Customers with small fabrication shops want to automate fine TIG seams on frames and housings. We need a six-axis TIG welding robot arm on its own pedestal, with cold-wire feed; the control cabinet and welding power source are bought separately.

1. Volume is 300 a year. Aim for a factory cost below 15,000 dollars, without cabinet and power source.
2. Reach is 1,430 mm from the base axis to the wrist centre, with a 6 kg payload at the tool flange.
3. It must return to a taught point within ±0.1 mm.
4. Base, shoulder and elbow must each reach 150°/s. The base must turn at least 150° each way.
5. The tool face follows ISO 9409-1-63-4-M6.
6. It carries a 300 A water-cooled machine torch with a 28 mm neck and a 34 mm thick hose pack.
7. Filler wire is 1.0 mm, fed at up to 5 m/min from 15 kg spools to EN ISO 544 S300. The spool is kept under cover and changed without tools.
8. A torch crash must stop the robot over two independent channels, and the torch must return to its place.
9. Welding current must find no path through the arm's bearings.
10. It stands on four M16 anchors on a 420 mm square. The footplate stays within 560 mm square, and the shoulder axis lies 700 to 900 mm above the floor.
11. Total mass, with a full spool, stays under 300 kg for the customers' hoists.
12. It works among spatter and grinding dust. Every axis must hold its position when power fails.
13. We are a general machine shop. At this volume we can't fund permanent dies for large metal parts, and work of 700 mm or more doesn't fit our mill; it goes on a router.

---

**What the stretched arm asks of the shoulder**

The worst static case is the arm straight out. I split the reach into 160 mm from base axis to shoulder, a 600 mm lower arm, and a forearm 640 mm long whose axis is offset by 200 mm: 160 + 600 + √(640² + 200²) = 1,430 mm.

With estimated link masses, the shoulder holds (16 × 0.30 + 18.5 × 0.60 + 11 × 1.05 + 4.5 × 1.27 + 6 × 1.5) × 9.81 ≈ 414 N m. A fuller mass estimate gives 455 N m, which I design for. Weight at the elbow and beyond is therefore expensive; weight on the turret costs the shoulder nothing.

**Where the spool and the hose pack go**

A spool on the elbow would shorten the wire's path. But a full spool with its hub weighs about 16 kg and would add 16 × 9.81 × 0.6 = 94 N m, taking J2 to 549 of its rated 600. The spool goes on the turret, in a closed drum. Of the wire feed, only the drive unit sits on the elbow, and a 1.55 m conduit runs from there to the torch.

Running the hose pack through the forearm would look tidier. The J4 reducer that suits the load leaves a 24.8 mm bore inside its guard tube, and the hose is 34 mm. A larger hollow unit would add cost and mass out on the arm. The hose runs outside, sliding through one ring on the forearm and two on a boom. Motor cables and the torch's stop lines use the bore.

**Six drives, limited by their reducers**

J1 to J3 use cycloidal reducers with their own output bearings. J4 to J6 use strain-wave units. Each motor has a spring-applied brake.

| Axis | Motor torque × ratio, before losses | Rated / peak at the axis |
|---|---|---|
| J1 | 9.55 × 103.5 = 988 N m | 490 / 1,225 |
| J2 | 9.55 × 101 = 965 | 600 / 1,500 |
| J3 | 3.18 × 108 = 343 | 245 / 612 |
| J4 | 1.27 × 68 = 86 | 29 / 89 |
| J5 | 0.64 × 76.5 = 49 | 25 / 56 |
| J6 | 0.48 × 58.3 = 28 | 13 / 39 |

Estimated static loads are 169 N m on J3 and about 20 on both J4 and J5. On J6, 6 kg set 70 mm aside asks 4 N m.

A J1 motor on the axis would block the cables. It stands to one side instead, and a 22-tooth pinion drives a 70-tooth wheel round a fixed sleeve with a 35 mm bore. On J4 to J6, belts put the motors beside the hollow units. A J6 motor on the tool axis would shut the way for the stop lines. Belts also sit on the fast side, where the reducer divides their stretch.

A second bearing ahead of the J4 reducer shares the forearm's moment. Another in the right cheek does the same for J5.

**Castings without dies**

The lower arm, elbow, forearm and wrist body are sand cast in A356 aluminium. The arm milled from plate would start as about 775 × 233 × 109 mm with its stop dog, or 53 kg, mostly turned to chips. Die casting needs the dies we can't fund. Sand casting asks for 1.5° draft, 3 mm machining stock and cores that can be supported.

The lower arm's middle is about 120 × 71 mm with 8 mm walls. J2's full peak torque would stress that section to about 21 MPa, so stiffness and pouring govern the wall. At 775 mm long it goes on the router and is cut from two sides.

The turret is ductile iron. It carries the J2 drive, so its weight doesn't load J2, and it takes that axis's stop blows. The base is grey iron.

The arm is held to J2 by eight M10 screws. At 40 kN each and a friction of 0.15, they hold 8 × 40 × 0.15 × 0.048 = 2.3 kN m against a peak of 1.5.

The pedestal is a welded 250 mm square tube, 8 mm thick, between laser-cut plates. Filling it with concrete would damp it, but adds about 39 kg and leaves only 6 kg below the mass limit. It stays hollow.

**End stops**

J1 meets a sleeved pin at 167.6°, just beyond its 167° limit. J2 meets polyurethane blocks 3° beyond each limit. I estimate that the stretched arm brings 190 J at full speed, taken in about 20 mm with 20 kN. Falling past level, it adds 455 × 0.020 / 0.119 = 76 J, and the rotor and a motor still driving add more. The 40 mm blocks, the dog and the tongues must be resized for the whole sum before release. Cast tongues back the blocks, so the blocks' own screws don't take that force; its reaction passes through J2's bearing and carrier screws, which must be checked for it.

J3 meets a sleeved pin 3° beyond each limit. The sleeve is only 6 mm thick, and it, the pin and the elbow's ribs have still to be sized for a full-speed overrun.

**Keeping arc current and crashes out of the arm**

A 14 mm laminate disc separates the tool flange from the torch set. Its two sets of screws never meet; the smallest gap, from screw head to adapter, is 2.4 mm. An 8 mm laminate plate insulates the feed drive. The feeder control's hose couplings sit in a polyamide panel, which keeps them 18 mm from its steel box; set straight in the sheet, they could put the arc's voltage on it.

The tool flange is 106 mm across where it shields the J6 reducer. A tool couldn't centre on that, so its last 6 mm are turned down to the standard's 80 mm. The disc's four insert recesses reach 37 + 4.1 − 40 = 1.1 mm past this rim, and pressed-in acetal plugs close them, so that grinding dust can't bridge them.

A bought collision mount has a sprung, indexed seat and two break contacts. Each contact has its own line and two ways of a slip ring in the J6 bore, so tool roll twists neither line. Dowels and one dog-point screw fix the joints from flange to torch clamp.

**The wire's path**

The feed roll is 30 mm across and turns at 380°/s: π × 30 × 380/360 = 99 mm/s, or 6.0 m/min. The drum opens with two clips and a knob, and a hand nut frees the reel. A sprung friction washer brakes the spool. When J1 stops hard, the spool puts 440 N on its spindle; with its weight, that gives about 36 MPa at the 19.9 mm root.

**Harness, assembly and service**

Clamps either side of J1 and J4 keep twist away from the connectors. J1 twists 0.47 m of cable by 167°, or 355°/m, against a rated 360.

Once the pedestal is welded, assembly starts with the turret inverted. The J1 reducer, collar and base go on, then the foot plate, and the whole is bolted to the pedestal. The J1 motor, J2 drive, spool bracket and feeder control follow, then the lower arm, elbow, and a forearm built up with its wrist. The torch set and drum come last.

Gaskets close the wrist covers, and a rubber seal closes the forearm's window. Grease plugs serve J1 to J3, and the encoder cell is changed from outside the base.

**Check against the brief**

1. Cost: not costed; a priced parts list at 300 a year must come before release. Sand castings, laser-cut plate, catalogue drives and the outside hose serve it.
2. Reach: met, 1,430 mm. Payload: met on estimated static loads; J5 is the tightest at 20 of 25 N m. Loads in motion are to be tested.
3. Repeatability: to be tested. J1's gears alone allow 0.16 / 70 / 32.54 × 1,430 = 0.10 mm of total play at the wrist, or ±0.05, and no joint has a second encoder.
4. Speed: designed for 169°/s, to be tested. The J1 and J2 motors then turn above their rated 2,000 rpm. Base travel: missed so far. The ±167° drawn end on a stop that can't be trusted with the stretched arm's blow, and a deeper buffer that leaves 150° each way has still to be worked out.
5. Tool face: met, with the 63 mm bolt circle, 40 mm recess, dowel and 80 mm rim.
6. Torch and hose: both fit their clamps and rings; the hose's run at the ends of travel is to be tested. The cell must carry the supply hose across J1.
7. Wire speed: met, 6.0 m/min. Spool cover and change: met.
8. Crash stop: two channels provided; return accuracy to be tested.
9. Insulation: provided at the torch, the feed drive and the feeder control's hose couplings. The couplings' insulation, and withstand at arc starting, are to be tested.
10. Floor: met, with a 500 mm plate, four 18 mm holes for the M16 anchors on a 420 mm square, and the shoulder at 795 mm.
11. Mass: met on an estimate of 255 kg.
12. Holding: every axis has a brake. J2's must hold 455 / 101 = 4.5 N m at the motor, to be tested. Sealing: to be tested.
13. Shop limits: met; no metal part needs a die, though the plastic elbow hood and drum lugs need injection moulds.

Some weak spots remain. J1's cable twist has almost no reserve, and J4's, at 190 / 0.55 = 345°/m, has little more; both need a longer free length or less travel. J1's stop sleeve is only 7.5 mm thick, and the stretched arm brings more than J2's 190 J to it: over 190 / 7.5 = 25 kN on average even with the sleeve squeezed flat, and a broken stop would let the arm swing on. No robot may ship until J1 has a deeper buffer, with its pin and lug, the welded dog that strikes it and the collar's M8 screws sized for that blow and a full-speed overrun tested; this may cost some of the travel beyond 150°. Past 150°, π × 140 × 30 / 180 = 73 mm of arc is left for half the pin, half the dog and the whole buffer, so the buffer's stroke and force have to be worked out together with them. The model doesn't have this yet: it still has J1's 7.5 mm sleeve, with its pin, lug, dog and screws not resized. With the lower arm upright, the hose boom meets the feeder control at +114° of J3; barred zones in the controller must take in that corner, and those where the torch meets the turret. We have yet to draw them up. Strain-wave interfaces must be checked against the units ordered.

design.py (build123d, millimetres) builds the pieces and their assembly, and ends with product, the parts list, where each made piece names the folder of its shop programs. Its other words: bodies: what moves as one, the first standing still; joins: how the copies of a body hold; joints: a tree, each at 0 in the pose drawn; couples: gears, screws, belts and cables; springs: their two ends; cables: drawn only; order: each copy with the way it comes from, and how far; show: about six seconds of the product at work; stands: false if it is held, hung or bolted down; mounted: what a wall, door or bench holds; yearly: how many are made in a year; spec: the ratings, loads, sizes and flows of such a product; drives: what moves each axis; tools: tool points with their payload. Part 1 of 6:

FILE: design.py
"""Six-axis TIG welding robot, 1,430 mm reach and 6 kg payload, on a pedestal."""

import math
from bisect import bisect
from collections import namedtuple
from functools import cache
from itertools import accumulate

from build123d import *


X, Y, Z = Vector(1, 0, 0), Vector(0, 1, 0), Vector(0, 0, 1)


def at(x, y, z, normal=Z, first=None):
    """A place on a face: its z points out of the metal."""
    first = first if first is not None else (Y if abs(normal.X) > 0.9 else X)
    return Plane((x, y, z), x_dir=first, z_dir=normal).location


def polar(radius, angle):
    return radius * math.cos(math.radians(angle)), radius * math.sin(math.radians(angle))


def bolt_circle(face, d, count, start=0):
    return [face * Pos(*polar(d / 2, start + 360 * k / count)) for k in range(count)]


def spots(face, points):
    return [face * Pos(*p) for p in points]


def corners(x, y):
    return [(-x, -y), (x, -y), (x, y), (-x, y)]


def sunk(places, depth):
    return [p * Pos(0, 0, -depth) for p in places]


FLIP = Rot(180, 0, 0)

# ---- Standard screws (ISO 4762, ISO 273) and the foundry's allowances
PITCH = {3: 0.5, 4: 0.7, 5: 0.8, 6: 1, 8: 1.25, 10: 1.5, 12: 1.75, 16: 2, 48: 2}
TAP_DRILL = {3: 2.5, 4: 3.3, 5: 4.2, 6: 5, 8: 6.8, 10: 8.5, 12: 10.2, 16: 14}
CLEAR = {3: 3.4, 4: 4.5, 5: 5.5, 6: 6.6, 8: 9, 10: 11, 12: 13.5, 16: 17.5}
HEAD = {3: 5.5, 4: 7, 5: 8.5, 6: 10, 8: 13, 10: 16, 12: 18, 16: 24}
COUNTERBORE = {3: 6.5, 4: 8, 5: 10, 6: 11, 8: 15, 10: 18}
HEX_KEY = {3: 2.5, 4: 3, 5: 4, 6: 5, 8: 6, 10: 8, 12: 10, 16: 14}
DRILL_POINT, JIG_POINT = 140, 118
DRAFT, STOCK = 1.5, 3
SLIP, PRESS, LEAD_IN = 0.05, 0.03, 0.5  # play of a pilot in its seat, grip on a dowel, chamfer at a mouth
BEARING_FIT, BEARING_FLOAT = 0.015, 0.5  # the reducers locate each joint, so a ball bearing is tight on its journal (m5) and floats in its seat (H7)
FACE_CORD, FACE_GROOVE = 2, 1.6  # O-rings between flat faces, squeezed 20%
ZERO_W, ZERO_DEPTH, ZERO_PIN = 5, 4, 6  # each axis is at zero where a key drops into two notches or a pin through two holes

# ---- Skeleton and pose
FOOT_Z, BASE_H = 360, 110
SHOULDER_Y, SHOULDER_Z = -160, 325  # from the top of the base
ARM_LENGTH, ELBOW_OFFSET, FOREARM_LENGTH = 600, 200, 640
YAW, LEAN, DROOP = -3.5, 52, 4
J1_LIMIT, J2_LIMITS, J3_LIMITS, OVERTRAVEL = 167, (-75, 100), (-80, 150), 3  # the controller's limits, and how far beyond them J2 and J3 meet their stops
Bumper = namedtuple("Bumper", "pin deep sleeve high")
J1_BUMPER, J3_BUMPER = Bumper(25, 45, 40, 25), Bumper(16, 23, 28, 22)  # hardened pins in polyurethane sleeves
J2_BUMPER, J2_BUMPER_LENGTH, J2_BUMPER_PLATE_T = (30, 22), 40, 3  # a polyurethane block each way; squeezed to half its length it has taken the stretched arm's 190 J, and pushes with 20 kN

BASE = Pos(0, 0, FOOT_Z)
DECK = BASE * Pos(0, 0, BASE_H)
TURRET = DECK * Rot(0, 0, YAW)
SHOULDER = TURRET * Pos(0, SHOULDER_Y, SHOULDER_Z)
ARM_WAY = Vector(0, *polar(1, 90 - LEAN))
ARM = SHOULDER * at(0, 0, 0, -X, ARM_WAY)  # x along the lower arm, z out to the left
ELBOW = SHOULDER * Pos(ARM_WAY * ARM_LENGTH) * Rot(DROOP, 0, 0)
FOREARM = ELBOW * Pos(0, -FOREARM_LENGTH, ELBOW_OFFSET)
WRIST = FOREARM * Rot(-DROOP, 0, 0)

# ---- Bought drive units, to catalogue sizes
Servo = namedtuple("Servo", "frame flange pilot spigot circle screw shaft reach key key_high body length cap")
SERVO_130 = Servo(130, 12, 110, 5, 145, 8, 22, 55, 6, 2.5, 130, 183, 78)
SERVO_80 = Servo(80, 8, 70, 3, 90, 6, 19, 35, 6, 2.5, 112, 138, 74)
SERVO_60 = Servo(60, 7, 50, 3, 70, 5, 14, 30, 5, 2, 90, 112, 56)
SERVO_60_LONG = SERVO_60._replace(body=110, length=132)
SERVO_40 = Servo(40, 5, 30, 2.5, 46, 4, 8, 24, 3, 1.2, 88, 110, 36)
Reducer = namedtuple("Reducer", "flange body out length neck thick case_circle case_count case_screw out_circle out_count out_screw input")
CYCLOID_60N = Reducer(183, 152, 128, 62, 24, 14, 168, 12, 8, 96, 8, 10, 38)
CYCLOID_25N = Reducer(133, 110, 92, 62, 22, 12, 122, 12, 5, 66, 8, 8, 30)
CYCLOID_50C = Reducer(220, 182, 140, 65, 33, 12, 202, 8, 8, 110, 8, 10, 56)
WAVE_25 = Reducer(110, 88, 84, 38, 2, 13, 99, 8, 4, 75, 12, 4, 38)  # both sizes have plain holes in the flange of the case, and tapped holes in the face of the flexspline
WAVE_20 = Reducer(92, 73, 70, 33, 2, 13, 82, 8, 4, 62, 8, 3, 30)
Shaft = namedtuple("Shaft", "shaft key key_high")
WAVE_SHAFT = {r: Shaft(r.input, 4, 1.5) for r in (WAVE_25, WAVE_20)}
WAVE_BORE, WAVE_MESH = {WAVE_25: 29, WAVE_20: 21}, {WAVE_25: 63.5, WAVE_20: 50.8}
WAVE_CASE_SEAT, WAVE_PILOT, WAVE_FACE_T, WAVE_TAPPED, WAVE_COVER_T, WAVE_CAM_W = 6.5, 1.5, 12, 8, 4, 10
WAVE_COLLAR, WAVE_GRIP = {"J4": 13, "J5": 8, "J6": 2}, {"J4": 8, "J5": 4.5, "J6": 6.5}  # from each unit to its pulley; metal under the heads of the flexspline's screws
CASE_TURNS = ("J4", "J5")  # held by the flexspline, with the input shaft on that side; the case is the output, which adds one to the ratio
CYCLOID_PILOT, O_RING_CORD, O_RING_SEAT = 3, 2.5, 9
RATIO = {"J1": 32.54, "J2": 101, "J3": 108, "J4": 51, "J5": 51, "J6": 50}

# ---- Harness: a rubber-lined clamp on a post grips it on either side of J1 and of J4
Clamp = namedtuple("Clamp", "bore reach screw post")  # reach: from the screw to the middle of the ring
BASE_CLAMP, TURRET_CLAMP, HOOD_CLAMP, INNER_CLAMP = Clamp(32, 28, 6, 45), Clamp(32, 28, 8, 160), Clamp(14, 18, 6, 45), Clamp(14, 18, 6, 60)
BAND_W, BAND_T, TAB_T, POST_FLATS, POST_STUD, POST_TAPPED = 15, 3, 2, {6: 10, 8: 13}, 10, 12
GLAND_THREAD, GLAND_HOLE, GLAND_BORE, GLAND_D, GLAND_STUD, GLAND_H, GLAND_SEAT, GLAND_NUT = 40, 40.5, 31, 50, 15, 34, 12, (46, 5)

# ---- Pedestal
PLATE, FLOOR_SIDE, ANCHOR_PITCH, ANCHOR_HOLE = 20, 500, 420, 18
COLUMN_SIDE, COLUMN_WALL, COLUMN_CORNER = 250, 8, 12
HEAD_PLATE, HEAD_T = (290, 256), 20
FACED_PLATE = 22  # head plate and foot plate before they are milled flat
COLUMN_H = FOOT_Z - 2 * PLATE - HEAD_T
TAP_RELIEF = 22, 12  # a notch in the column's wall under each foot bolt
HEAD_TOOLING, FOOT_TOOLING, TOOLING_WELL = corners(90, 50), corners(54, 54), (16, 6)  # sunk screws hold each plate while it is faced
GUSSET_T, GUSSET_H = 12, 92
SPLAY_X, SPLAY_ANGLE, SPLAY_FOOT = 100, 24, 74
SIDE_GUSSET_Y, SIDE_GUSSET_FOOT = -48, 60
FOOT_SIDE = 310
FOOT_BOLTS, FOOT_WASHER_T = corners(123, 108), 2
FOOT_DOWELS, FOOT_DOWEL = [(0, -103), (0, 103)], 10
EARTH_BOX_FACE = at(-COLUMN_SIDE / 2, 40, 258, -X, Y)
EARTH_BOX_SCREWS = spots(EARTH_BOX_FACE, [(-46, 0), (46, 0)])

# ---- Base
BASE_R, BASE_WALL, BASE_MOUTH, BASE_FLANGE, BASE_CEILING = 118, 10, 176, 24, 92
BASE_BOX_W, BASE_BOX_Y, BASE_BOX_H = 212, 165, 92
BASE_SCREWS = bolt_circle(at(0, 0, 0, -Z), 206, 6)
BASE_VENTS = [polar(80, angle) for angle in (45, 135, 225, 315)]  # they also take the screws that hold the casting on the mill
BASE_UNDER = at(0, 0, BASE_CEILING, -Z)
CARRIER_SCREWS = bolt_circle(BASE_UNDER, CYCLOID_50C.out_circle, CYCLOID_50C.out_count, 22.5)
SLEEVE_D, SLEEVE_BORE, SLEEVE_FLANGE, SLEEVE_T, SLEEVE_LENGTH, SLEEVE_CIRCLE = 40, 35, 70, 5, 164, 56
PANEL_FACE = at(0, BASE_BOX_Y, 46, Y, -X)
PANEL, PANEL_T, PANEL_WINDOW, BASE_PASSAGE = (200, 82), 4, (184, 58), (156, 28)
PANEL_SCREWS = corners(84, 35)
SOCKET_AT, SOCKET_FLANGE, SOCKET_FLANGE_T, SOCKET_CUT, SOCKET_BACK, SOCKET_SCREWS = Pos(-22, 8), (140, 43), 5, (108, 35), 22, corners(65, 16)  # heavy-duty bulkhead housing, size 24B
BATTERY_AT, BATTERY_D, BATTERY_BACK = Pos(64, 8), 22, 50
BOARD_AT, BOARD, BOARD_T, BOARD_SCREWS, SPACER_H = Pos(42, -19), (76, 16), 1.6, [(-34, 0), (34, 0)], 8
BOARD_PLUG_X = 22
BASE_POST = at(BASE_CLAMP.reach, 70, BASE_CEILING, -Z, -X)
BASE_TOOLING = [at(x, 106, BASE_BOX_H) for x in (-85, 85)]  # holes that hold the casting on the mill
J1_STOP_R, J1_STOP_ANGLE, J1_STOP_LUG = 140, 154, 28
J1_STOP = at(*polar(J1_STOP_R, J1_STOP_ANGLE), BASE_BOX_H - 2)
J1_DOG, J1_DOG_R = (35, 20, 24), 120  # under the collar, opposite the bumper, which it meets at 167.6 degrees either way
J1_ZERO = (-92, 152)
EARTH_POINT = at(0, 52, BASE_CEILING, -Z, Y)
DECK_RING = 84
J1_DRAIN, J1_DRAIN_R = at(-112, 0, 99.5, -X), 36  # grease from the shelf's plugs leaves here, after passing through the reducer

# ---- Turret; heights from the top of the base
COLLAR_Z, COLLAR_X, COLLAR_FRONT, COLLAR_REAR = 10, 145, -116, 172
COLLAR_BOLTS = [(x, y) for x in (-123, 123) for y in (-84, 140)]  # they and the collar screws plug holes for lifting eyes and brackets
COLLAR_SIDE_SCREWS = [at(-COLLAR_X, y, PLATE / 2, -X) for y in (-62, -5)]
COLLAR_TOP_SCREW = [at(-132, 26, PLATE)]
J1_FLANGE_Z = CYCLOID_50C.neck - CYCLOID_PILOT
SKIRT_Z, DRUM_R, DRUM_EDGE_Z, DRUM_CROWN = 34, 116, 130, 6
SHELF_Z, SHELF_UNDER, GEAR_ROOM_TOP = 138, 82, 116
SHELF = [(0, -36), (108, -30, 10), (140, 40, 20), (146, 105, 25), (62, 172, 25), (0, 175), (-72, 165, 25), (-120, 105, 25), (-122, 35, 20), (-108, -30, 10)]
RING_R, RING_LEFT, RING_RIGHT = 103, -62, 10
NECK_LEFT, NECK_RIGHT = -44, 8
NECK = [(-105, 78), (-124, 84, 5), (-150, 160, 150), (-240, 262), (-160, 325), (-66, 296), (-52, 200, 120), (-26, 126), (-105, 120)]
LUG_Y, LUG_W, LUG_H, LUG_PAD = -142, 28, 22, (34, 16)
GEAR_MODULE, PINION_TEETH, WHEEL_TEETH, BACKLASH = 2, 22, 70, 0.08
WHEEL_Z, WHEEL_W, WHEEL_CIRCLE = 96, 16, 76
PINION_LENGTH, PINION_FROM, PINION_W, PINION_HUB = 50, 18, 20, 32
PINION_WELL_D, PINION_WELL_Z = 56, 89  # milled through the motor's seat, 4 mm clear round the teeth and 5 under them
J1_MOTOR_ANGLE = 52
J1_MOTOR = at(*polar(GEAR_MODULE * (PINION_TEETH + WHEEL_TEETH) / 2, J1_MOTOR_ANGLE), SHELF_Z, -Z, Vector(*polar(1, J1_MOTOR_ANGLE - 90), 0))
BEARING_6810, BEARING_6005, LIP_SEAL = (50, 65, 7), (25, 47, 12), (SLEEVE_D, 55, 8)
J2_OUT_X, J3_OUT_X = -74, -92
J2_OUT = at(J2_OUT_X, SHOULDER_Y, SHOULDER_Z, -X)
J2_MOTOR = at(RING_RIGHT, SHOULDER_Y, SHOULDER_Z, -X, -Z)
GREASE_PORT = at(-3, SHOULDER_Y - RING_R + 2, SHOULDER_Z - 6, -Y)
J1_GREASE_PORTS = [at(x, y, SHELF_Z) for x, y in ((-90, 106), (5, 145))]  # fill and vent
TURRET_POST = at(-68, 90, SHELF_Z)
J2_DOG_HALF = 11  # degrees from the middle of the arm's dog to each of its faces
STOP_WAYS = {1: 0, -1: J2_LIMITS[1] - J2_LIMITS[0] + 2 * (OVERTRAVEL + J2_DOG_HALF)}  # forward from upright to each bumper's face; the second lies under the ring
STOP_LUG_X, STOP_LUG, STOP_LUG_FRONT = (-16, -48), [(78, 56), (78, 136, 6)], {1: [(-32, 136, 4), (-32, 90)], -1: [(38, 136, 4), (38, 84)]}  # along the blow, and out from the axis
STOP_TONGUE_END, J2_STOP_X, J2_STOP_R, STOP_ROOT = -73, -62, 119, J2_BUMPER_LENGTH + J2_BUMPER_PLATE_T
STOP_TONGUE = [(STOP_ROOT, 84), (74, 58), (74, 134, 6), (STOP_ROOT, 134, 2)]  # cast on each lug and on the ring, behind the bumper and in line with the blow
STOP_FLANK = STOP_ROOT + (STOP_LUG_X[1] - J2_STOP_X) * math.tan(math.radians(DRAFT))
J2_STOPS = [Pos(0, SHOULDER_Y, SHOULDER_Z) * Rot(angle, 0, 0) * at(J2_STOP_X, side * STOP_FLANK, J2_STOP_R, Vector(*polar(1, -side * (90 + DRAFT))), Z) for side, angle in STOP_WAYS.items()]
CASE_START = {CYCLOID_60N: 0, CYCLOID_25N: 15}  # the first case screw
GUARD_R, GUARD_H = 104, 12
TURRET_TOOLING = [at(*polar(99, angle), DRUM_EDGE_Z) for angle in (-45, -146)]  # holes under the guards that hold the casting on the mill
GUARD_SCREWS = {1: [(40, -75), (78, -52)], -1: [(-82, -44)]}

# ---- Lower arm: rows of (along, y0, y1, z0, z1, fullness, parting)
ARM_PARTING, ARM_WALL = 108, 8
ARM_ROWS = [(0, -88, 88, 78, 122, 4, ARM_PARTING), (75, -82, 82, 78, 124, 4, ARM_PARTING), (180, -68, 68, 84, 152, 4, ARM_PARTING), (320, -60, 60, 90, 161, 4, ARM_PARTING),
            (450, -60, 60, 94, 161, 4, ARM_PARTING), (530, -64, 64, 95, 155, 4, ARM_PARTING), (600, -66, 66, 96, 152, 4, ARM_PARTING)]
ArmHub = namedtuple("ArmHub", "x r inner web outer reducer")
ARM_HUBS = [ArmHub(0, 98, -J2_OUT_X - CYCLOID_PILOT, 92, 128, CYCLOID_60N), ArmHub(ARM_LENGTH, 77, -J3_OUT_X - CYCLOID_PILOT, 110, 160, CYCLOID_25N)]
ARM_OPENING, ARM_COVER_D, ARM_COVER_CIRCLE, ARM_COVER_T = 118, 146, 134, 3
CLAMP_RING_T, CLAMP_WALL = 3, 9  # steel ring under the carrier screws; metal under a conduit clamp
ARM_GATE = at(1 - ARM_HUBS[0].r, 0, ARM_HUBS[0].outer + STOCK)  # the flat where the runner is milled off
ARM_DRAINS = [at(x, side * y, 161) for x, y in ((125, 42), (295, 34), (480, 34)) for side in (-1, 1)]  # they also take the screws that hold the casting down
J2_DOG, J2_DOG_ROOT, J2_DOG_TIP = (107, 137), (86, 112), 52  # out from the axis; the dog reaches in over the shoulder ring
J2_DOG_ANGLE = J2_LIMITS[0] - OVERTRAVEL - J2_DOG_HALF  # from the arm's length to the middle of the dog
J2_DOG_FACE = (ARM_PARTING + STOP_LUG_X[1]) * math.tan(math.radians(DRAFT))  # makes up for the draft, so that it meets each bumper flat
J3_STOP_R, J3_STOP_BOSS = 92, 36
J3_STOP = at(ARM_LENGTH - J3_STOP_R, 0, ARM_HUBS[1].inner, -Z)
GREASE_OUTLETS = {hub: at(hub.x, 0, hub.web) for hub in ARM_HUBS}  # under the arm covers, beyond each reducer from its inlet
ARM_CLAMPS = [at(x, 0, 158, Z, X) for x in (330, 440)]

# ---- Elbow: x across, y backward, z toward the J4 axis
ELBOW_R, ELBOW_LEFT, ELBOW_RIGHT = 74, -82, 38
J3_OUT, J3_MOTOR = at(J3_OUT_X, 0, 0, -X), at(ELBOW_RIGHT, 0, 0, -X, Y)
J3_RIB = 20, 100  # the two ribs that meet the arm's bumper: thickness and reach
HEAD_R, HEAD_FRONT, HEAD_REAR, LOBE_R, LOBE_FRONT = 74, -131, -66, 52, -112
J4_FACE_Y, J4_WALL_HOLE, J4_RECESS = -110, 58, 120  # the wall that holds the flexspline lets the pulley through
J4_FACE, J4_OUT_Y = at(0, J4_FACE_Y, ELBOW_OFFSET, Y), J4_FACE_Y - WAVE_25.neck - WAVE_25.thick
J4_OUT = at(0, J4_OUT_Y, ELBOW_OFFSET, -Y)
BEARING_6816, J4_HUB_LENGTH, J4_BEARING_AT, J4_HUB_PILOT = (80, 100, 10), 82, 66, 3  # a second bearing, ahead of the reducer's own, shares the forearm's moment
J4_HUB_SCREWS, J4_HUB_WEB = (56, 6), 18
NOSE_FACE, NOSE_R, NOSE_FLANGE_T, NOSE_SPIGOT, NOSE_PLAY, NOSE_SCREWS = at(0, HEAD_FRONT, ELBOW_OFFSET, -Y), 58, 14, 3, 0.15, (132, 6)
J4_CENTRES, J4_BELT_ANGLE = 80, -30
J4_BELT_WAY = Vector(polar(1, J4_BELT_ANGLE)[0], 0, polar(1, J4_BELT_ANGLE)[1])
HEAD_BACK = at(0, HEAD_REAR, ELBOW_OFFSET, Y, J4_BELT_WAY)  # x toward the J4 motor
J4_BELT_OPENING, J4_SLACK, J4_PLATE_SCREWS = (43, 27), 4, corners(10, 37)  # the belt drops in from behind, and the motor slides in to enter it
J4_PLATE_EDGE = [(33, 30, 4), (19, 43, 4), (-19, 43, 1), (-19, 51, 2), (-29, 51, 2), (-29, 40, 2), (-33, 32, 4)]  # one side, with its ear
J4_JACK_PINS, J4_JACK_PIN, J4_JACK_SCREW = [(-38, y) for y in (-47, 47)], 6, 20  # a screw in each ear pushes off a pin and tensions the belt
ELBOW_NECK = [[(-58, -42), (-123, 90, 60), (-123, 160), (-73, 160), (-73, 60), (-40, -30)], [(-85, 40), (-85, 102), (10, 66), (10, 40)]]
HOOD_DEPTH, HOOD_WALL, HOOD_SPACER, HOOD_PLATE_T = 150, 3, 130, 4
HOOD_SEAT, HOOD_POSTS, HOOD_SCREWS = HOOD_SPACER + HOOD_PLATE_T, [polar(54, a) for a in (75, 180, 285)], [polar(52, 128), polar(52, 232), (12, -30)]
HOOD_INLET, HOOD_OUTLET, OUTLET_D, OUTLET_WAYS = (-16, 0), (36, 26), 22, [(4, 0, 7), (-3.5, 3.5, 5), (-3.5, -3.5, 5)]
HOOD_RUN = Pos(-19, -7, HOOD_SPACER) * Rot(0, 0, -35)  # where the forearm's cables leave the gland, and their way to the clamp
HOOD_POST = HOOD_RUN * at(32, -HOOD_CLAMP.reach, 0, -Z, Y)
BOOM_X, BOOM_Y, BOOM_W, BOOM_T, BOOM_BEND, BOOM_TOP = -76, -93, 46, 6, 8, 450
BOOM_FACE, BOOM_SCREWS = at(BOOM_X, BOOM_Y, ELBOW_OFFSET, -X), corners(12, 12)
BOOM_JIB = [(-42, BOOM_Y - BOOM_W / 2, 20), (8, -62, 15), (8, -10, 20), (-8, 30, 40), (-8, 124, 10), (-64, 124, 10), (-64, 70, 10), (-50, 40, 20), (-50, BOOM_Y + BOOM_W / 2, 12)]
BOOM_GUIDES = [Pos(x, y, BOOM_TOP) * Rot(0, 0, turn) for x, y, turn in ((-22, -36, 90), (-35, 98, -60))]
FEEDER_FACE = at(ELBOW_RIGHT, 0, 0, X)
J3_GREASE_INLET = FEEDER_FACE * Pos(0, -54)
FEEDER_PLATE_T, FEEDER_PLATE_SCREWS, FEEDER_SCREWS = 8, [(58, -22), (58, 22)], [(100, -36), (100, 0), (126, 0)]
FEED_WIRE, FEED_ROLL_D, FEED_ROLL_Y = (143, 31), 30, -18  # where the wire runs, behind and beside the plate
WIRE_D, FEED_GROOVE, FEED_BITE = 1, 0.8, 0.05  # the wire stands out of the drive roll's V, and the sprung roll presses it
FEED_ROLL_AT = at(FEED_WIRE[0], FEED_ROLL_Y, FEED_WIRE[1] - FEED_ROLL_D / 2 + FEED_GROOVE - WIRE_D / math.sqrt(2), X)
PRESSURE_ROLL_AT = at(FEED_WIRE[0], FEED_ROLL_Y, FEED_WIRE[1] + (FEED_ROLL_D + WIRE_D) / 2 - FEED_BITE, X)
PRESSURE_PIVOT, PRESSURE_STUD = PRESSURE_ROLL_AT * Pos(24, 2, 0), at(FEED_WIRE[0], -43, FEED_WIRE[1] + 9)

# ---- Belt stages, HTD 5M, 9 wide
BELT_PITCH, BELT_W, BELT_T, PITCH_LINE = 5, 9, 1.6, 0.57
PULLEY_HUB, PULLEY_W, GROOVE_W, GROOVE_DEPTH = 6, 11, 3.2, 2.2
MOTOR_TEETH, PULLEY_TEETH = 24, {"J4": 32, "J5": 36, "J6": 28}
J5_STAND_OFF, PULLEY_BOSS = 1, 35  # a boss on the J5 pulley bears on the shaft's shoulder, so that pulley and belt run clear of the forearm's wall
MOTOR_PLATE_T, BELT_TAKE_UP, J5_PLATE_D, J5_PLATE_SCREWS = 6, 1.5, 88, [(37, 0), (0, 37), (-37, 0)]

# ---- Forearm: origin at the wrist centre, y backward
FORE_FRONT, FORE_WALL, ROOT_R, ROOT_T = 146, 7, 60, 22
ROOT_Y = FOREARM_LENGTH + J4_OUT_Y - J4_HUB_LENGTH
FORE_ROWS = [(FORE_FRONT, -74, 74, -90, 50, 4.5, 0), (170, -75, 75, -102, 52, 4.5, 0), (215, -75, 75, -106, 54, 4.5, 0), (270, -73, 73, -98, 55, 4.2, 0),
             (340, -65, 65, -74, 56, 3.2, 0), (ROOT_Y - 12, -57, 57, -57, 57, 2, 0)]
FORE_WINDOW, WINDOW_SEAL_T, WINDOW_SEAL_GRIP = (88, -16, 38), 5, 1
COUPLERS, COUPLER_D, COUPLER_LENGTH = [(x, 18) for x in (-6, 10)], 11, 40  # the red lines plug in at the window
HOUSING_R, LEFT_FACE, HOUSING_INNER, PRONG_INNER = 62, -82, -44, -68
J5_FACE_X, J5_WALL_HOLE, J5_RECESS = -74, 38, 100
J5_OPENING = [(-32, -38, 11), (32, -38, 11), (32, 32, 7), (-32, 32, 7)]  # the motor goes in with its sockets up, behind the window; the lower corners clear its flange over the belt's take-up
RIGHT_FACE, CHEEK_T = 84, 15
J5_CENTRES, J5_BELT_ANGLE, J5_PLATE_X = 200, -15, -63
J5_BELT_WAY = Vector(0, *polar(1, J5_BELT_ANGLE))
J5_FACE, J5_CASE = at(J5_FACE_X, 0, 0, -X, J5_BELT_WAY), at(J5_FACE_X, 0, 0, -X)  # the unit, as the forearm and as the wrist body hold it
LEFT_SIDE, RIGHT_SIDE = at(LEFT_FACE, 0, 0, -X, J5_BELT_WAY), at(RIGHT_FACE, 0, 0, X, J5_BELT_WAY)
COVER_R, COVER_FACET, COVER_H, COVER_WALL, GASKET_T, GASKET_SET = (44, 52), 23, 22, 3, 1, 0.8
COVER_SCREWS = [(28, 40), (28, -40), (150, 45), (150, -45)]
CHEEK_R = (52, 55)
CHEEK_SCREWS = [(J5_CENTRES + x, y) for x, y in corners(24, 24)]
CHEEK_DOWELS, CHEEK_DOWEL, CHEEK_CABLE_HOLE = [(J5_CENTRES - 36, 0), (J5_CENTRES + 36, 0)], 6, 24
CHEEK_MARKS = [Rot(0, 0, 180 - J5_BELT_ANGLE + a) * at(CHEEK_R[0], 0, CHEEK_T / 2, X) for a in (-6, 6)]
J5_ZERO_R = 56
INNER_BOSS = 20
INNER_POST = at(RIGHT_FACE - INNER_BOSS, 242, 4, -X, Z)
FORE_TOOLING = spots(LEFT_SIDE, [(x, y) for x in (88, 120) for y in (-36, 36)])  # plugged holes under the left cover, which hold the casting on the mill
FORE_CLAMP = at(-63, 335, 0, -X, Y)

# ---- Wrist body and tool: origin at the wrist centre, the tool points to -z
HUB_R, HUB_RING, WEB_X = 45, (-18, -12), (-34, -23)
DISC_R, DISC_TOP, DISC_BOTTOM, LID_T = 66, -108, -114.5, 1.5
BOSS_R, BOSS_TOP, BRIDGE_TOP = 37, -89, -80
BOX_X, BOX_Y, BOX_TOP, BOX_ROOM = (23, 81), 32, 51, (43, 46)
SERVICE_FACE, SERVICE_PAD, SERVICE_SCREWS, SERVICE_T = at(53.5, 40, 3, Y), (57, 78), corners(21, 31), 2  # the window through which the J6 motor is plugged in
SERVICE_WINDOW, SERVICE_CHANNEL = (-18, 24, -23, 24), (13, 23.5, -6, 12)
TRUNNION_R, TRUNNION_BORE = 33, 15
J6_CENTRES, J6_PLATE_Z, J6_PLATE, J6_PLATE_T, J6_PLATE_SCREWS = 50, -84, (43, 65), 6, [(0, -27), (0, 27)]
J6_SLACK, PLUG_HOLE = 2.5, 6  # how far the motor slides in to let the pulley enter the belt; holes for the key to the plate screws
J6_KEY_HOLES, J6_TENSIONER = [(J6_CENTRES + x, y) for x, y in J6_PLATE_SCREWS], at(BOX_X[1] - 3, 0, J6_PLATE_Z - J6_PLATE_T / 2, X)
RED_TOP, RED_H, RED_SPIGOT, FLUTES, FLUTE_R, FLUTE_DEPTH = DISC_BOTTOM - LID_T, 18, 78, 16, 9, 3
RED_SCREWS = (118, 4, 45)
J6_OUT_Z = RED_TOP - WAVE_20.length
J6_OUT = at(0, 0, J6_OUT_Z, -Z)
GUARD_ROOF, GUARD_HEAD, GUARD_COLLAR, GUARD_D, GUARD_END = -95, 25, 28, 20, J6_OUT_Z - 3  # the J6 guard tube is pressed into the roof of the belt room, and shuts it
LINE_D, LINE_PITCH, LINE_SEAL = 8, 8.5, (21, 4.5)
SLIP_RING_D, SLIP_RING_LENGTH, TOOL_PLUG_D, TOOL_PLUG_DEPTH = 17, 20, 12, 8  # in the tube's lower end, so that J6 twists no cable
FLANGE_D, FLANGE_TOP, FLANGE_Z = 106, -142, -159
TOOL_PILOT, TOOL_RECESS, TOOL_CIRCLE, TOOL_DOWEL, TOOL_RIM = 40, 6, 63, 6, (80, 6)  # ISO 9409-1-63-4-M6
INSULATOR_D, INSULATOR_T, INSULATOR_SEAT, ADAPTER_T, ADAPTER_NECK, ADAPTER_H, ADAPTER_PILOT = 86, 14, 10, 8, 64, 24, 3
ADAPTER_CIRCLE, ADAPTER_ANGLES, INSERT, INSERT_SEAT = 74, (60, 120, 240, 300), (6, 8, 7.5), 6  # the inserts: shank, flange, length
NECK_MIDDLE = (ADAPTER_NECK + TOOL_PILOT) / 4  # both dowels of the adapter stand in the middle of its neck's wall
STACK_DOWEL, ADAPTER_DOWEL, MOUNT_DOWEL, MOUNT_SPIGOT, MOUNT_GROOVE = 5, polar(NECK_MIDDLE, 135), (0, -NECK_MIDDLE), 18, (36, 7.5)  # every joint down to the torch is pinned
ADAPTER_Z = FLANGE_Z - INSULATOR_T
MOUNT_Z, MOUNT_H = ADAPTER_Z - ADAPTER_H, 84
POST_Z, POST_D, POST_H, POST_SPIGOT, POST_GRIP = MOUNT_Z - MOUNT_H, 26, 38, 18, 20
POST_PILOT, POST_DOWEL, POST_DOWEL_AT, INDEX_DOG = (12, 6), 3, (-9.5, 0), 3.5
CROSS_H, CROSS_D, CROSS_LUG_X, CROSS_LEFT = 26, 30, 18, -20
CROSS_Z = POST_Z - POST_H - CROSS_H / 2
LINK_PIN_D, LINK_PIN_COLLAR, LINK_PIN_END = 12, 14, 14
LINK_DOWEL, LINK_DOWELS = 4, (-4.5, 21)  # along the link pin, from the cross clamp's end
TORCH_X, TORCH_NECK, TORCH_BARREL, TUNGSTEN_TIP = -70, 28, 21, -536
GAS_WAY, GAS_INLET = 7, at(-44, -14, -284, -Y)
TORCH_CLAMP_D, TORCH_CLAMP_H, SLIT = 44, 22, 2
TORCH_CLAMP_SCREW, GUIDE_CLAMP_SCREW = 23, 16
GUIDE_CLAMP_Z, GUIDE_CLAMP_H, GUIDE_LUG, GUIDE_W = -433, 10, 22, 16
GUIDE_LINK, GUIDE_LINK_T, GUIDE_LINK_ANGLE = 30, 4, 35
GUIDE_TILT, GUIDE_BLOCK_REACH, GUIDE_BLOCK_H, GUIDE_STEM = 20, 14, 12, 10
GUIDE_TUBE_D, GUIDE_TUBE_WALL, GUIDE_TUBE_FROM, GUIDE_TUBE_RUN, GUIDE_TUBE_R, GUIDE_TUBE_BEND, GUIDE_TUBE_END = 5, 1.5, -35, 55, 50, 26, 2  # cup and ring pass its tip
LINK_PLACE = at(TORCH_X + GUIDE_LUG, -GUIDE_W / 2, GUIDE_CLAMP_Z, -Y, Vector(polar(1, GUIDE_LINK_ANGLE)[0], 0, polar(1, GUIDE_LINK_ANGLE)[1]))
GUIDE = Pos((LINK_PLACE * Pos(GUIDE_LINK, 0, -GUIDE_W / 2)).position) * Rot(0, GUIDE_TILT, 0) * Pos(GUIDE_BLOCK_REACH, 0, 0)

# ---- Spool drum and feeder control on the turret
DRUM = at(-298, 20, 270, -X, Y)  # z outward from the drum's seam
SHELL_R, SHELL_H, SHELL_DISH, SHELL_T, SHELL_SHEET, SHELL_HOLE, SHELL_CIRCLE = 174, 82, 68, 2.3, 4, 31, 46
SHELL_SEAM, SHELL_THINNING, GLUE_GAP = 0.4, 0.95, 0.2  # the sheet thins most on the side wall
SHELL_FACE = SHELL_DISH - 0.2  # spot face for the spindle and the knob
OUTLET_SLANT, OUTLET_R, OUTLET_RUN = 45, 122, 230  # the wire guide lies in the spool's middle, far out on the tangent of a half-used spool: the wire arrives within 14 degrees
WIRE_OUTLET = Rot(0, 0, OUTLET_SLANT) * at(OUTLET_R, -OUTLET_RUN, 0, -Y)
HORN_MOUTH, HORN_COLLAR, HORN_WALL, HORN_PLAY, HORN_NOSE, HORN_FLANGE = (56, 66), (166, 181), 3, 0.6, 20, (88, 48, 3.5)
WIRE_INLET_D, WIRE_INLET_LENGTH = 10, 24
LATCH_ANGLES, LATCH_R, LATCH_H, LATCH_PEG, LATCH_RIDGE = (240, 60), 184, 3, (4, 18.5), 0.6
SPOOL_D, SPOOL_W, SPOOL_BORE = 300, 103, 50.5  # EN ISO 544 S300, at its smallest bore
HUB_THREAD, HUB_THREAD_FROM, HUB_END, HUB_NUT = 48, 44, 62.5, (80, 11)
KNOB_SPIGOT, KNOB_THREAD, KNOB_STUD = 5, 6, 10  # the knob is tightened on the spindle's end, and leaves the lid 3 mm clear of the hub
SPINDLE_D, SPINDLE_COLLAR, SPINDLE_FOOT, SPINDLE_CIRCLE, HUB_FLANGE_T = 20, 60, -102, 40, 8
DRAG_Z, DRAG_WASHER_T, DRAG_SPRING, DRAG_FREE, WASHER_T = 14, 2, (17, 1.8, 22), 29, 2.5  # the stud guides the spring; the nut sets the drag over 9 mm before the spring is solid
HUB_FLANGE_R, DRIVE_PIN = 52, at(44.5, 0, -SPOOL_W / 2)  # the pin enters the spool's drive hole, EN ISO 544
BRACKET_T, BRACKET_BEND, BRACKET_WEB_Y, BRACKET_WEB_TOP = 8, 12, -26, 252
BRACKET_FOOT_X, BRACKET_FOOT_Y, BRACKET_WING_Z, BRACKET_WING_Y = (-136, -56), 66, (225, 315), 62
BRACKET_SCREWS = [(x, y) for x in (-102, -72) for y in (20, 50)]
CONDUIT_AT, HOSE_CLAMP, HOSE_CLAMP_AT = (-143, 206), Clamp(34, 34, 6, 0), (50, 234)
CONTROL_X, CONTROL_Y, CONTROL_Z, CONTROL_BOX = -41, 160, 352, (116, 60, 278)
STAND_W, STAND_T, STAND_BEND, STAND_TOE, STAND_TAIL = 70, 8, 10, 106, 220
STAND_SCREWS, CONTROL_SCREWS = [(CONTROL_X + x, 122) for x in (-12, 12)], [(CONTROL_X + x, 200) for x in (-18, 18)]
CLAMP_RING, CLAMP_OFFSET, CLAMP_W, CLAMP_FOOT, CLAMP_HEIGHT, TWIN_PITCH = 35, 32, 22, 5, 23.5, 56  # the hose slides in the single rings; the twin clamps grip hose and conduit
HOSE_D, HOSE_SOCKET, TIE_D = 34, (58, 85), 3
SUPPLY_SOCKET, CONTROL_GLAND, DRIVE_GLAND = (58, 160), at(30, 0, 16, -Y), at(11, 0, 28, -Y)
COUPLING_PANEL = (18, 98, 45, 200)  # its opening in the back of the feeder control, 18 mm clear of both couplings


# ======== Sketches and features ========

FEATURES = []  # the cuts of the piece last built, from which its programs are worked out
Feature = namedtuple("Feature", "kind places size depth over note", defaults=(0, 0, ""))


def outline(points):
    """A polygon; a third number rounds that corner."""
    with BuildSketch() as sketch:
        Polygon(*[p[:2] for p in points], align=None)
        for x, y, r in (p for p in points if len(p) > 2):
            fillet(sketch.vertices().sort_by_distance((x, y, 0))[0], r)
    return sketch.sketch


def handed(points, side):
    """The outline, or with side -1 its mirror image."""
    return outline([(side * x, *rest) for x, *rest in points][::side])


def disc(d, x=0, y=0):
    with BuildSketch() as sketch, Locations((x, y)):
        Circle(d / 2)
    return sketch.sketch


def oblong(x0, x1, y0, y1, r=0):
    return outline([(x, y, r) if r else (x, y) for x, y in ((x0, y0), (x1, y0), (x1, y1), (x0, y1))])


def centred(w, h, r=0):
    return oblong(-w / 2, w / 2, -h / 2, h / 2, r)


def hull(*circles):
    """The outline of a band laid round circles (x, y, r), listed counterclockwise."""
    normals = []
    for (x0, y0, r0), (x1, y1, r1) in zip(circles, circles[1:] + circles[:1]):
        normals.append(math.degrees(math.atan2(y1 - y0, x1 - x0) - math.acos((r0 - r1) / math.hypot(x1 - x0, y1 - y0))))
    rim = lambda k, angle: Vector(*circles[k][:2]) + Vector(*polar(circles[k][2], angle))
    with BuildSketch() as sketch:
        with BuildLine():
            for k, leave in enumerate(normals):
                come = normals[k - 1]
                ThreePointArc(rim(k, come), rim(k, come + (leave - come) % 360 / 2), rim(k, leave))
                Line(rim(k, leave), rim((k + 1) % len(circles), leave))
        make_face()
    return sketch.sketch


def pierced(shape, *holes):
    """The sketch less (d, points) round holes and other sketches."""
    with BuildSketch() as sketch:
        add(shape)
        for cut in holes:
            if isinstance(cut, tuple):
                with Locations(*cut[1]):
                    Circle(cut[0] / 2, mode=Mode.SUBTRACT)
            else:
                add(cut, mode=Mode.SUBTRACT)
    return sketch.sketch


def blended(r, *shapes):
    """Sketches united, with radius r in every corner where they meet."""
    with BuildSketch() as sketch:
        for shape in shapes:
            add(shape)
        own = [v for shape in shapes for v in shape.vertices()]
        fillet([v for v in sketch.vertices() if all(v.distance_to(w) > 1e-4 for w in own)], r)
    return sketch.sketch


def round_points(d, count, start=0):
    return [polar(d / 2, start + 360 * k / count) for k in range(count)]


def pad(sketch, lo, hi, place=Location(), mode=Mode.ADD, taper=0):
    """Extrudes the sketch from height lo to hi over the place."""
    face = sketch.face() if sketch.face().normal_at().Z > 0 else -sketch.face()
    if taper:
        add(place * Pos(0, 0, lo) * Solid.extrude_taper(face if hi > lo else -face, (0, 0, hi - lo), taper), mode=mode)
    else:
        extrude(place * Pos(0, 0, lo) * face, hi - lo, dir=Plane(place).z_dir, mode=mode)


def spun(profile, place=Location(), mode=Mode.ADD):
    """Revolves a profile of (radius, height) about the place's z."""
    revolve(place * Plane.XZ.location * outline(profile), Plane(place).location.z_axis, mode=mode)


def rod(d, lo, hi, place=Location(), mode=Mode.ADD):
    pad(disc(d), lo, hi, place, mode)


def lump(sketch, lo, hi, place, pull, mode=Mode.ADD):
    """A cast pad that lies in the parting: both its ends lean in by the draft."""
    far, across = 300, Plane(place)
    lean = min(far * math.tan(math.radians(DRAFT)), (hi - lo) / 2 - 0.5)
    far = lean / math.tan(math.radians(DRAFT))
    origin = across.origin - pull * across.origin.dot(pull)
    with BuildPart() as part:
        pad(sketch, lo - 1, hi + 1, place)
        wedge = outline([(lo, 0), (lo + lean, -far), (hi - lean, -far), (hi, 0), (hi - lean, far), (lo + lean, far)])
        pad(wedge, -700, 700, Plane(origin, x_dir=across.z_dir, z_dir=across.z_dir.cross(pull)).location, Mode.INTERSECT)
    add(part.part, mode=mode)


def rib(sketch, lo, hi, place):
    """A cast pad square to the parting, drafted to both sides of it."""
    pad(sketch, 0, lo, place, taper=DRAFT)
    pad(sketch, 0, hi, place, taper=DRAFT)


def plate(sketch, t, place=Location()):
    FEATURES.append(Feature("plate", [place], sketch, t))
    pad(sketch, 0, t, place)


def turned(profile):
    FEATURES.append(Feature("turned", [], profile))
    spun(profile)


def sink(profile, places):
    """Cuts a round form at each place."""
    with BuildPart() as cutter:
        spun(profile)
    with Locations(*places):
        add(cutter.part, mode=Mode.SUBTRACT)


def point_of(d, angle=DRILL_POINT):
    return d / 2 / math.tan(math.radians(angle / 2))


def hole(places, d, depth, over=0, note="through", jig=False):
    """A drilled hole: "through", "blind", "reamed" or "reamed blind". A blind one that is cut in a jig ends in a steeper point."""
    FEATURES.append(Feature("hole", places, d, depth, over, note))
    if jig:
        depth += "reamed" in note
        sink([(0, over), (d / 2, over), (d / 2, -depth), (0, -depth - point_of(d, JIG_POINT))], places)
    elif note == "reamed blind":
        small = d - 0.2
        sink([(0, over), (d / 2, over), (d / 2, -depth), (small / 2, -depth), (small / 2, -depth - 1), (0, -depth - 1 - point_of(small))], places)
    else:
        sink([(0, over), (d / 2, over), (d / 2, -depth), (0, -depth - point_of(d) * (note == "blind"))], places)


def thread(places, m, depth, over=0, note="blind"):
    """A tapped hole, "blind" or "through"; a blind one is drilled three pitches deeper."""
    FEATURES.append(Feature("thread", places, m, depth, over, note))
    core, floor = TAP_DRILL[m], -depth - 3 * PITCH[m]
    end = [(core / 2, -depth), (core / 2, floor), (0, floor - point_of(core))] if note == "blind" else [(0, -depth)]
    sink([(0, over), (m / 2, over), (m / 2, -depth), *end], places)


def seat(places, d, depth, over=0, note=""):
    """A flat-bottomed bore; a "fit" is finished to size and has a lead-in."""
    FEATURES.append(Feature("seat", places, d, depth, over, note))
    mouth = [(d / 2 + LEAD_IN, 0), (d / 2, -LEAD_IN)] if note == "fit" else [(d / 2, over)]
    sink([(0, 0 if note == "fit" else over), *mouth, (d / 2, -depth), (0, -depth)], places)


def counterbored(places, m, head, depth):
    seat(places, COUNTERBORE[m], head)
    hole(sunk(places, head), CLEAR[m], depth - head)


def pocket(place, sketch, depth, over=0):
    FEATURES.append(Feature("pocket", [place], sketch, depth, over))
    pad(sketch, -depth, over, place, Mode.SUBTRACT)


def facing(place, sketch, stock=STOCK):
    """Takes the stock off a cast pad that stands free within the sketch."""
    FEATURES.append(Feature("facing", [place], sketch, 0, stock))
    pad(sketch, 0, stock + 1, place, Mode.SUBTRACT)


def zero_notch(place, length, depth=ZERO_DEPTH):
    """One of the two notches of an axis; it runs out through a rim, along the place's x."""
    pocket(place, oblong(0, length, -ZERO_W / 2, ZERO_W / 2, ZERO_W / 2 - 0.1), depth)


def contour(place, sketch, depth):
    """Leaves only the sketch standing, down to depth under the place."""
    FEATURES.append(Feature("contour", [place], sketch, depth))
    pad(pierced(centred(900, 900), sketch), -depth, 0, place, Mode.SUBTRACT)


def slit(place, length, depth):
    """A saw cut from the place along its x."""
    FEATURES.append(Feature("slit", [place], length, depth))
    pad(oblong(0, length, -SLIT / 2, SLIT / 2), -depth, 0, place, Mode.SUBTRACT)


def stud_thread(m, tip, shoulder):
    """A thread cut from the tip, with its relief groove at the shoulder."""
    root, end = round(m - 1.5 * PITCH[m], 1), shoulder + math.copysign(math.ceil(2 * PITCH[m]), tip - shoulder)
    FEATURES.append(Feature("stud", [], (m, tip, shoulder, end, root)))
    pad(pierced(disc(m + 1), disc(root)), *sorted((shoulder, end)), mode=Mode.SUBTRACT)


def groove(d, lo, hi):
    FEATURES.append(Feature("groove", [], (d, lo, hi)))
    pad(pierced(disc(3 * d), disc(d)), lo, hi, mode=Mode.SUBTRACT)


def keyway_to(servo):
    return servo.shaft / 2 + servo.key_high + 0.3


def keyway(servo, lo, hi):
    FEATURES.append(Feature("keyway", [Pos(0, 0, lo)], servo, hi - lo))
    pad(oblong(0, keyway_to(servo), -servo.key / 2, servo.key / 2), lo, hi, mode=Mode.SUBTRACT)

def gear_outline(teeth):
    """Involute spur teeth, 20 degrees, the first on +x."""
    pitch_r, pressure = GEAR_MODULE * teeth / 2, math.radians(20)
    base_r, root_r, tip_r = pitch_r * math.cos(pressure), pitch_r - 1.25 * GEAR_MODULE, pitch_r + GEAR_MODULE
    involute = lambda a: math.tan(a) - a
    half = lambda r: math.degrees((math.pi * GEAR_MODULE / 2 - BACKLASH) / 2 / pitch_r + involute(pressure) - involute(math.acos(min(base_r / r, 1))))
    start = max(base_r, root_r)
    radii = [start + (tip_r - start) * (k / 4) ** 1.5 for k in range(5)]
    edges = []
    for k in range(teeth):
        mid, step = 360 * k / teeth, 360 / teeth
        for side in (-1, 1):
            edges.append(Edge.make_spline([Vector(*polar(r, mid + side * half(r))) for r in radii]))
            if start > root_r:
                edges.append(Edge.make_line(polar(root_r, mid + side * half(start)), polar(start, mid + side * half(start))))
        edges.append(Edge.make_three_point_arc(*(polar(tip_r, mid + s * half(tip_r)) for s in (-1, 0, 1))))
        edges.append(Edge.make_three_point_arc(*(polar(root_r, mid + a) for a in (half(start), step / 2, step - half(start)))))
    return Sketch([Face(Wire(edges))])


def section(x, y0, y1, z0, z1, n, mid, slope):
    """A link's outline at x. n: 2 is an ellipse, 6 nearly square; both halves lean in from mid by slope."""
    y, half, edges = (y0 + y1) / 2, (y1 - y0) / 2, []
    for high in (z1 - mid, z0 - mid):
        lean = min(slope * abs(high), 0.6 * half)
        turns = [k * math.pi / 400 for k in range(401)]
        rise = [abs(math.sin(t)) ** (2 / n) if 0 < k < 400 else 0 for k, t in enumerate(turns)]
        fine = [Vector(x, y + (half - lean * r) * math.copysign(abs(math.cos(t)) ** (2 / n), math.cos(t)), mid + high * r) for t, r in zip(turns, rise)]
        run = [0, *accumulate((b - a).length for a, b in zip(fine, fine[1:]))]
        marks = [(bisect(run, s := run[-1] * k / 12) - 1, s) for k in range(1, 12)]
        points = [fine[0], *(fine[i] + (fine[i + 1] - fine[i]) * ((s - run[i]) / (run[i + 1] - run[i])) for i, s in marks), fine[-1]]
        ways = [Vector(0, -lean, way * high).normalized() * (run[-1] / 12) for way in (1, -1)]
        edges.append(Edge.make_spline(points, ways, parameters=list(range(13)), scale=False))
    return Wire(edges)


def row_at(rows, x):
    """The row at x, on curves that pass through the given rows and never overshoot them."""
    rates = [[(v - u) / (b[0] - a[0]) for u, v in zip(a, b)] for a, b in zip(rows, rows[1:])]
    slopes = [rates[0], *([2 * p * q / (p + q) if p * q > 0 else 0 for p, q in zip(a, b)] for a, b in zip(rates, rates[1:])), rates[-1]]
    k = min(max(bisect([r[0] for r in rows], x) - 1, 0), len(rows) - 2)
    h = rows[k + 1][0] - rows[k][0]
    t = (x - rows[k][0]) / h
    return [(1 + 2 * t) * (1 - t) ** 2 * a + t * (1 - t) ** 2 * h * p + t * t * (3 - 2 * t) * b + t * t * (t - 1) * h * q for a, b, p, q in zip(rows[k], rows[k + 1], slopes[k], slopes[k + 1])]


def flowing(rows, start, end, wall=0, plane=Plane.XY, count=14):
    """A smooth link through its rows from start to end, or with a wall the room inside it."""
    wires = []
    for k in range(count):
        x, y0, y1, z0, z1, n, mid = row_at(rows, start + (end - start) * k / (count - 1))
        wires.append(plane * section(x, y0 + wall, y1 - wall, z0 + wall, z1 - wall, n, mid, math.tan(math.radians(DRAFT))))
    return Solid.make_loft(wires)


ON_YZ, ON_XZ = Plane.YZ.location, Plane.XZ.location  # heights over them run along +x and -y


# ======== Pedestal ========


def make_floor_plate():
    with BuildPart() as part:
        plate(pierced(centred(FLOOR_SIDE, FLOOR_SIDE, 15), (ANCHOR_HOLE, corners(ANCHOR_PITCH / 2, ANCHOR_PITCH / 2))), PLATE)
    return part.part


def column_tube():
    inside = COLUMN_SIDE - 2 * COLUMN_WALL
    with BuildPart() as part:
        pad(pierced(centred(COLUMN_SIDE, COLUMN_SIDE, COLUMN_CORNER), centred(inside, inside, COLUMN_CORNER - COLUMN_WALL)), 0, COLUMN_H)
    return part.part


def make_column():
    with BuildPart() as part:
        add(column_tube())
        thread([Pos(0, 0, -PLATE) * p for p in EARTH_BOX_SCREWS], 6, COLUMN_WALL, note="through")
        wide, deep = TAP_RELIEF
        for x, y in FOOT_BOLTS:
            side = math.copysign(1, x)
            pocket(at(side * COLUMN_SIDE / 2, y, COLUMN_H, X * side, Z), oblong(-deep, 2 * deep, -wide / 2, wide / 2, 6), 2 * COLUMN_WALL)
    return part.part


def gusset_outline(foot):
    return outline([(0, 0), (foot, 0), (foot, 4), (4, GUSSET_H), (0, GUSSET_H)])


def make_splayed_gusset():
    with BuildPart() as part:
        plate(gusset_outline(SPLAY_FOOT), GUSSET_T)
    return part.part


def make_side_gusset():
    with BuildPart() as part:
        plate(pierced(gusset_outline(SIDE_GUSSET_FOOT), outline([(11, 13, 5), (36, 13, 5), (34, 26, 6), (21, 43, 5), (11, 34, 6)])), GUSSET_T)
    return part.part


def tooling_holes(points, t, faces):
    """Screw holes with a well for the head in each of the faces."""
    hole(spots(faces[0], points), CLEAR[6], t + 1, 3)
    hole([place for face in faces for place in spots(face, points)], *TOOLING_WELL, 3, "blind", jig=True)


def make_head_plate():
    with BuildPart() as part:
        plate(pierced(centred(*HEAD_PLATE, 12), disc(120), (HEAD[10] + 4, [tuple(p.position)[:2] for p in BASE_SCREWS])), HEAD_T)
        top = at(0, 0, HEAD_T)
        tooling_holes(HEAD_TOOLING, HEAD_T, [top])
        thread(spots(top, FOOT_BOLTS), 16, HEAD_T, note="through")
        hole(spots(top, FOOT_DOWELS), FOOT_DOWEL + SLIP, HEAD_T, note="reamed")
    return part.part


def make_foot_plate():
    with BuildPart() as part:
        plate(pierced(centred(FOOT_SIDE, FOOT_SIDE, 12), (CLEAR[16], FOOT_BOLTS)), PLATE)
        tooling_holes(FOOT_TOOLING, PLATE, [at(0, 0, PLATE), at(0, 0, 0, -Z)])
        hole(BASE_SCREWS, CLEAR[10], PLATE)
        hole(spots(at(0, 0, 0, -Z), FOOT_DOWELS), FOOT_DOWEL - PRESS, PLATE, note="reamed")
    return part.part


# ======== Base and J1 ========


@cache
def base_casting():
    top = BASE_H + STOCK
    lean = top * math.tan(math.radians(1))
    with BuildPart() as part:
        spun([(0, -STOCK), (BASE_R, -STOCK), (BASE_R - lean, top, 9), (0, top)])
        pad(oblong(-BASE_BOX_W / 2, BASE_BOX_W / 2, 20, BASE_BOX_Y + 5, 10), -STOCK, BASE_BOX_H, taper=DRAFT)
        fillet(part.faces().filter_by(Plane.XY).group_by(Axis.Z)[1].edges().filter_by(lambda e: math.hypot(e.center().X, e.center().Y) > BASE_R), 4)
        pad(hull((*polar(J1_STOP_R, J1_STOP_ANGLE), J1_STOP_LUG + 2), (*polar(75, J1_STOP_ANGLE), 42)), -STOCK, J1_STOP.position.Z + 3, taper=DRAFT)
    return part.part


@cache
def base_core():
    inner, ceiling = BASE_R - BASE_WALL - 1, BASE_CEILING - 2
    with BuildPart() as part:
        spun([(0, -STOCK - 1), (BASE_MOUTH / 2, -STOCK - 1), (BASE_MOUTH / 2, BASE_FLANGE, 3), (inner, BASE_FLANGE + 6, 6), (inner, ceiling, 10), (0, ceiling)])
        half = BASE_BOX_W / 2 - BASE_WALL - 2
        pad(oblong(-half, half, 12, BASE_BOX_H - BASE_WALL, 8), -BASE_BOX_Y + 12, -124, ON_XZ)
        wide, floor = BASE_PASSAGE
        pad(oblong(-wide / 2, wide / 2, floor, BASE_BOX_H - BASE_WALL - 4, 8), -130, -60, ON_XZ)
    return part.part


def ring_seat(face, bore):
    """The recess for an O-ring that keeps grease in; it backs the ring from outside."""
    seat([face], bore + 2.1 * FACE_CORD, FACE_GROOVE)


def bumper_hole(face, bumper, jig=False):
    hole([face], bumper.pin, bumper.deep + 1 - jig, note="reamed blind", jig=jig)


def make_base():
    r, top, lug = CYCLOID_50C, at(0, 0, BASE_H), J1_STOP_R + J1_STOP_LUG
    with BuildPart() as part:
        add(base_casting())
        add(base_core(), mode=Mode.SUBTRACT)
        facing(at(0, 0, 0, -Z, -X), oblong(-lug, lug, -BASE_R - 1, BASE_BOX_Y + 6))
        thread(BASE_SCREWS, 10, 18.5)
        hole(spots(at(0, 0, 0, -Z), FOOT_DOWELS), FOOT_DOWEL + SLIP, 14, note="reamed blind")
        seat([BASE_UNDER * Pos(0, 0, 2)], 134, 2)
        thread([*bolt_circle(BASE_UNDER, SLEEVE_CIRCLE, 3), EARTH_POINT], 5, 8)
        seat(sunk([BASE_POST], -4), 16, 4)
        thread([BASE_POST], BASE_CLAMP.screw, POST_TAPPED)
        seat([BASE_UNDER], SLEEVE_D + 2.8 * FACE_CORD, FACE_GROOVE)
        facing(top, disc(2 * BASE_R))
        seat([top], r.out + SLIP, CYCLOID_PILOT, note="fit")
        deck = BASE_H - CYCLOID_PILOT - BASE_CEILING
        ring_seat(top * Pos(0, 0, -CYCLOID_PILOT), DECK_RING)
        seat(sunk([top], CYCLOID_PILOT + FACE_GROOVE), SLEEVE_D + SLIP, deck - FACE_GROOVE, note="fit")
        hole([p * FLIP * Pos(0, 0, deck) for p in CARRIER_SCREWS], CLEAR[r.out_screw], deck)
        hole(spots(top, BASE_VENTS), 6, BASE_H - BASE_CEILING + 3, STOCK + 1)
        hole(BASE_TOOLING, 8, BASE_BOX_H + STOCK, 1)
        seat(sunk([J1_STOP], -3), J1_BUMPER.sleeve + 3, 3)
        bumper_hole(J1_STOP, J1_BUMPER)
        hole([at(*J1_ZERO, BASE_BOX_H)], ZERO_PIN, 6, 1, "reamed blind")
        seat(sunk([J1_DRAIN], -5), 16, 5)
        thread([J1_DRAIN], 8, 12)
        hole([J1_DRAIN], 6.5, -J1_DRAIN.position.X - J1_DRAIN_R + 3, note="blind")
        hole([at(-J1_DRAIN_R, 0, BASE_H - CYCLOID_PILOT - FACE_GROOVE)], 5, 5, note="blind")
        facing(PANEL_FACE, centred(BASE_BOX_W + 2, 110), 5)
        pocket(PANEL_FACE, centred(*PANEL_WINDOW, 10), 12.5)
        thread(spots(PANEL_FACE, PANEL_SCREWS), 4, 8)
    return part.part


def make_connector_plate():
    openings = [SOCKET_AT * centred(*SOCKET_CUT, 2), BATTERY_AT * disc(BATTERY_D + 0.3), *[BOARD_AT * disc(CLEAR[3], *p) for p in BOARD_SCREWS]]
    with BuildPart() as part:
        plate(pierced(centred(*PANEL, 5), (CLEAR[4], PANEL_SCREWS), *openings), PANEL_T)
        thread(spots(SOCKET_AT * at(0, 0, PANEL_T), SOCKET_SCREWS), 4, PANEL_T, note="through")
    return part.part


def make_battery_board():
    with BuildPart() as part:
        plate(pierced(centred(*BOARD, 2), (3.2, BOARD_SCREWS)), BOARD_T)
    return part.part


def make_cable_sleeve():
    bore, outer = SLEEVE_BORE / 2, SLEEVE_D / 2
    with BuildPart() as part:
        turned([(bore + 1, -SLEEVE_T), (SLEEVE_FLANGE / 2, -SLEEVE_T), (SLEEVE_FLANGE / 2, 0), (outer, 0), (outer, SLEEVE_LENGTH - 2), (outer - 0.7, SLEEVE_LENGTH),
                (bore + 0.5, SLEEVE_LENGTH), (bore, SLEEVE_LENGTH - 0.5), (bore, 1 - SLEEVE_T)])
        hole(bolt_circle(at(0, 0, -SLEEVE_T, -Z), SLEEVE_CIRCLE, 3), CLEAR[5], SLEEVE_T)
    return part.part


def make_centre_wheel():
    bore, tip = (CYCLOID_50C.input + 0.03) / 2, GEAR_MODULE * (WHEEL_TEETH / 2 + 1)
    with BuildPart() as part:
        turned([(bore + LEAD_IN, 0), (tip, 0), (tip, WHEEL_W), (bore + LEAD_IN, WHEEL_W), (bore, WHEEL_W - LEAD_IN), (bore, LEAD_IN)])
        counterbored(bolt_circle(at(0, 0, WHEEL_W), WHEEL_CIRCLE, 6), 6, 7, WHEEL_W)
        pad(gear_outline(WHEEL_TEETH), 0, WHEEL_W, mode=Mode.INTERSECT)
    return part.part


def make_pinion():
    bore, hub, tip, end = SERVO_130.shaft / 2 + 0.01, PINION_HUB / 2, GEAR_MODULE * (PINION_TEETH / 2 + 1), PINION_FROM + PINION_W
    with BuildPart() as part:
        turned([(bore + LEAD_IN, 0), (hub, 0), (hub, PINION_FROM), (tip, PINION_FROM), (tip, end), (hub, end), (hub, PINION_LENGTH), (bore, PINION_LENGTH), (bore, LEAD_IN)])
        pad(gear_outline(PINION_TEETH), 0, PINION_LENGTH, mode=Mode.INTERSECT)
        keyway(SERVO_130, 0, PINION_LENGTH)
    return part.part
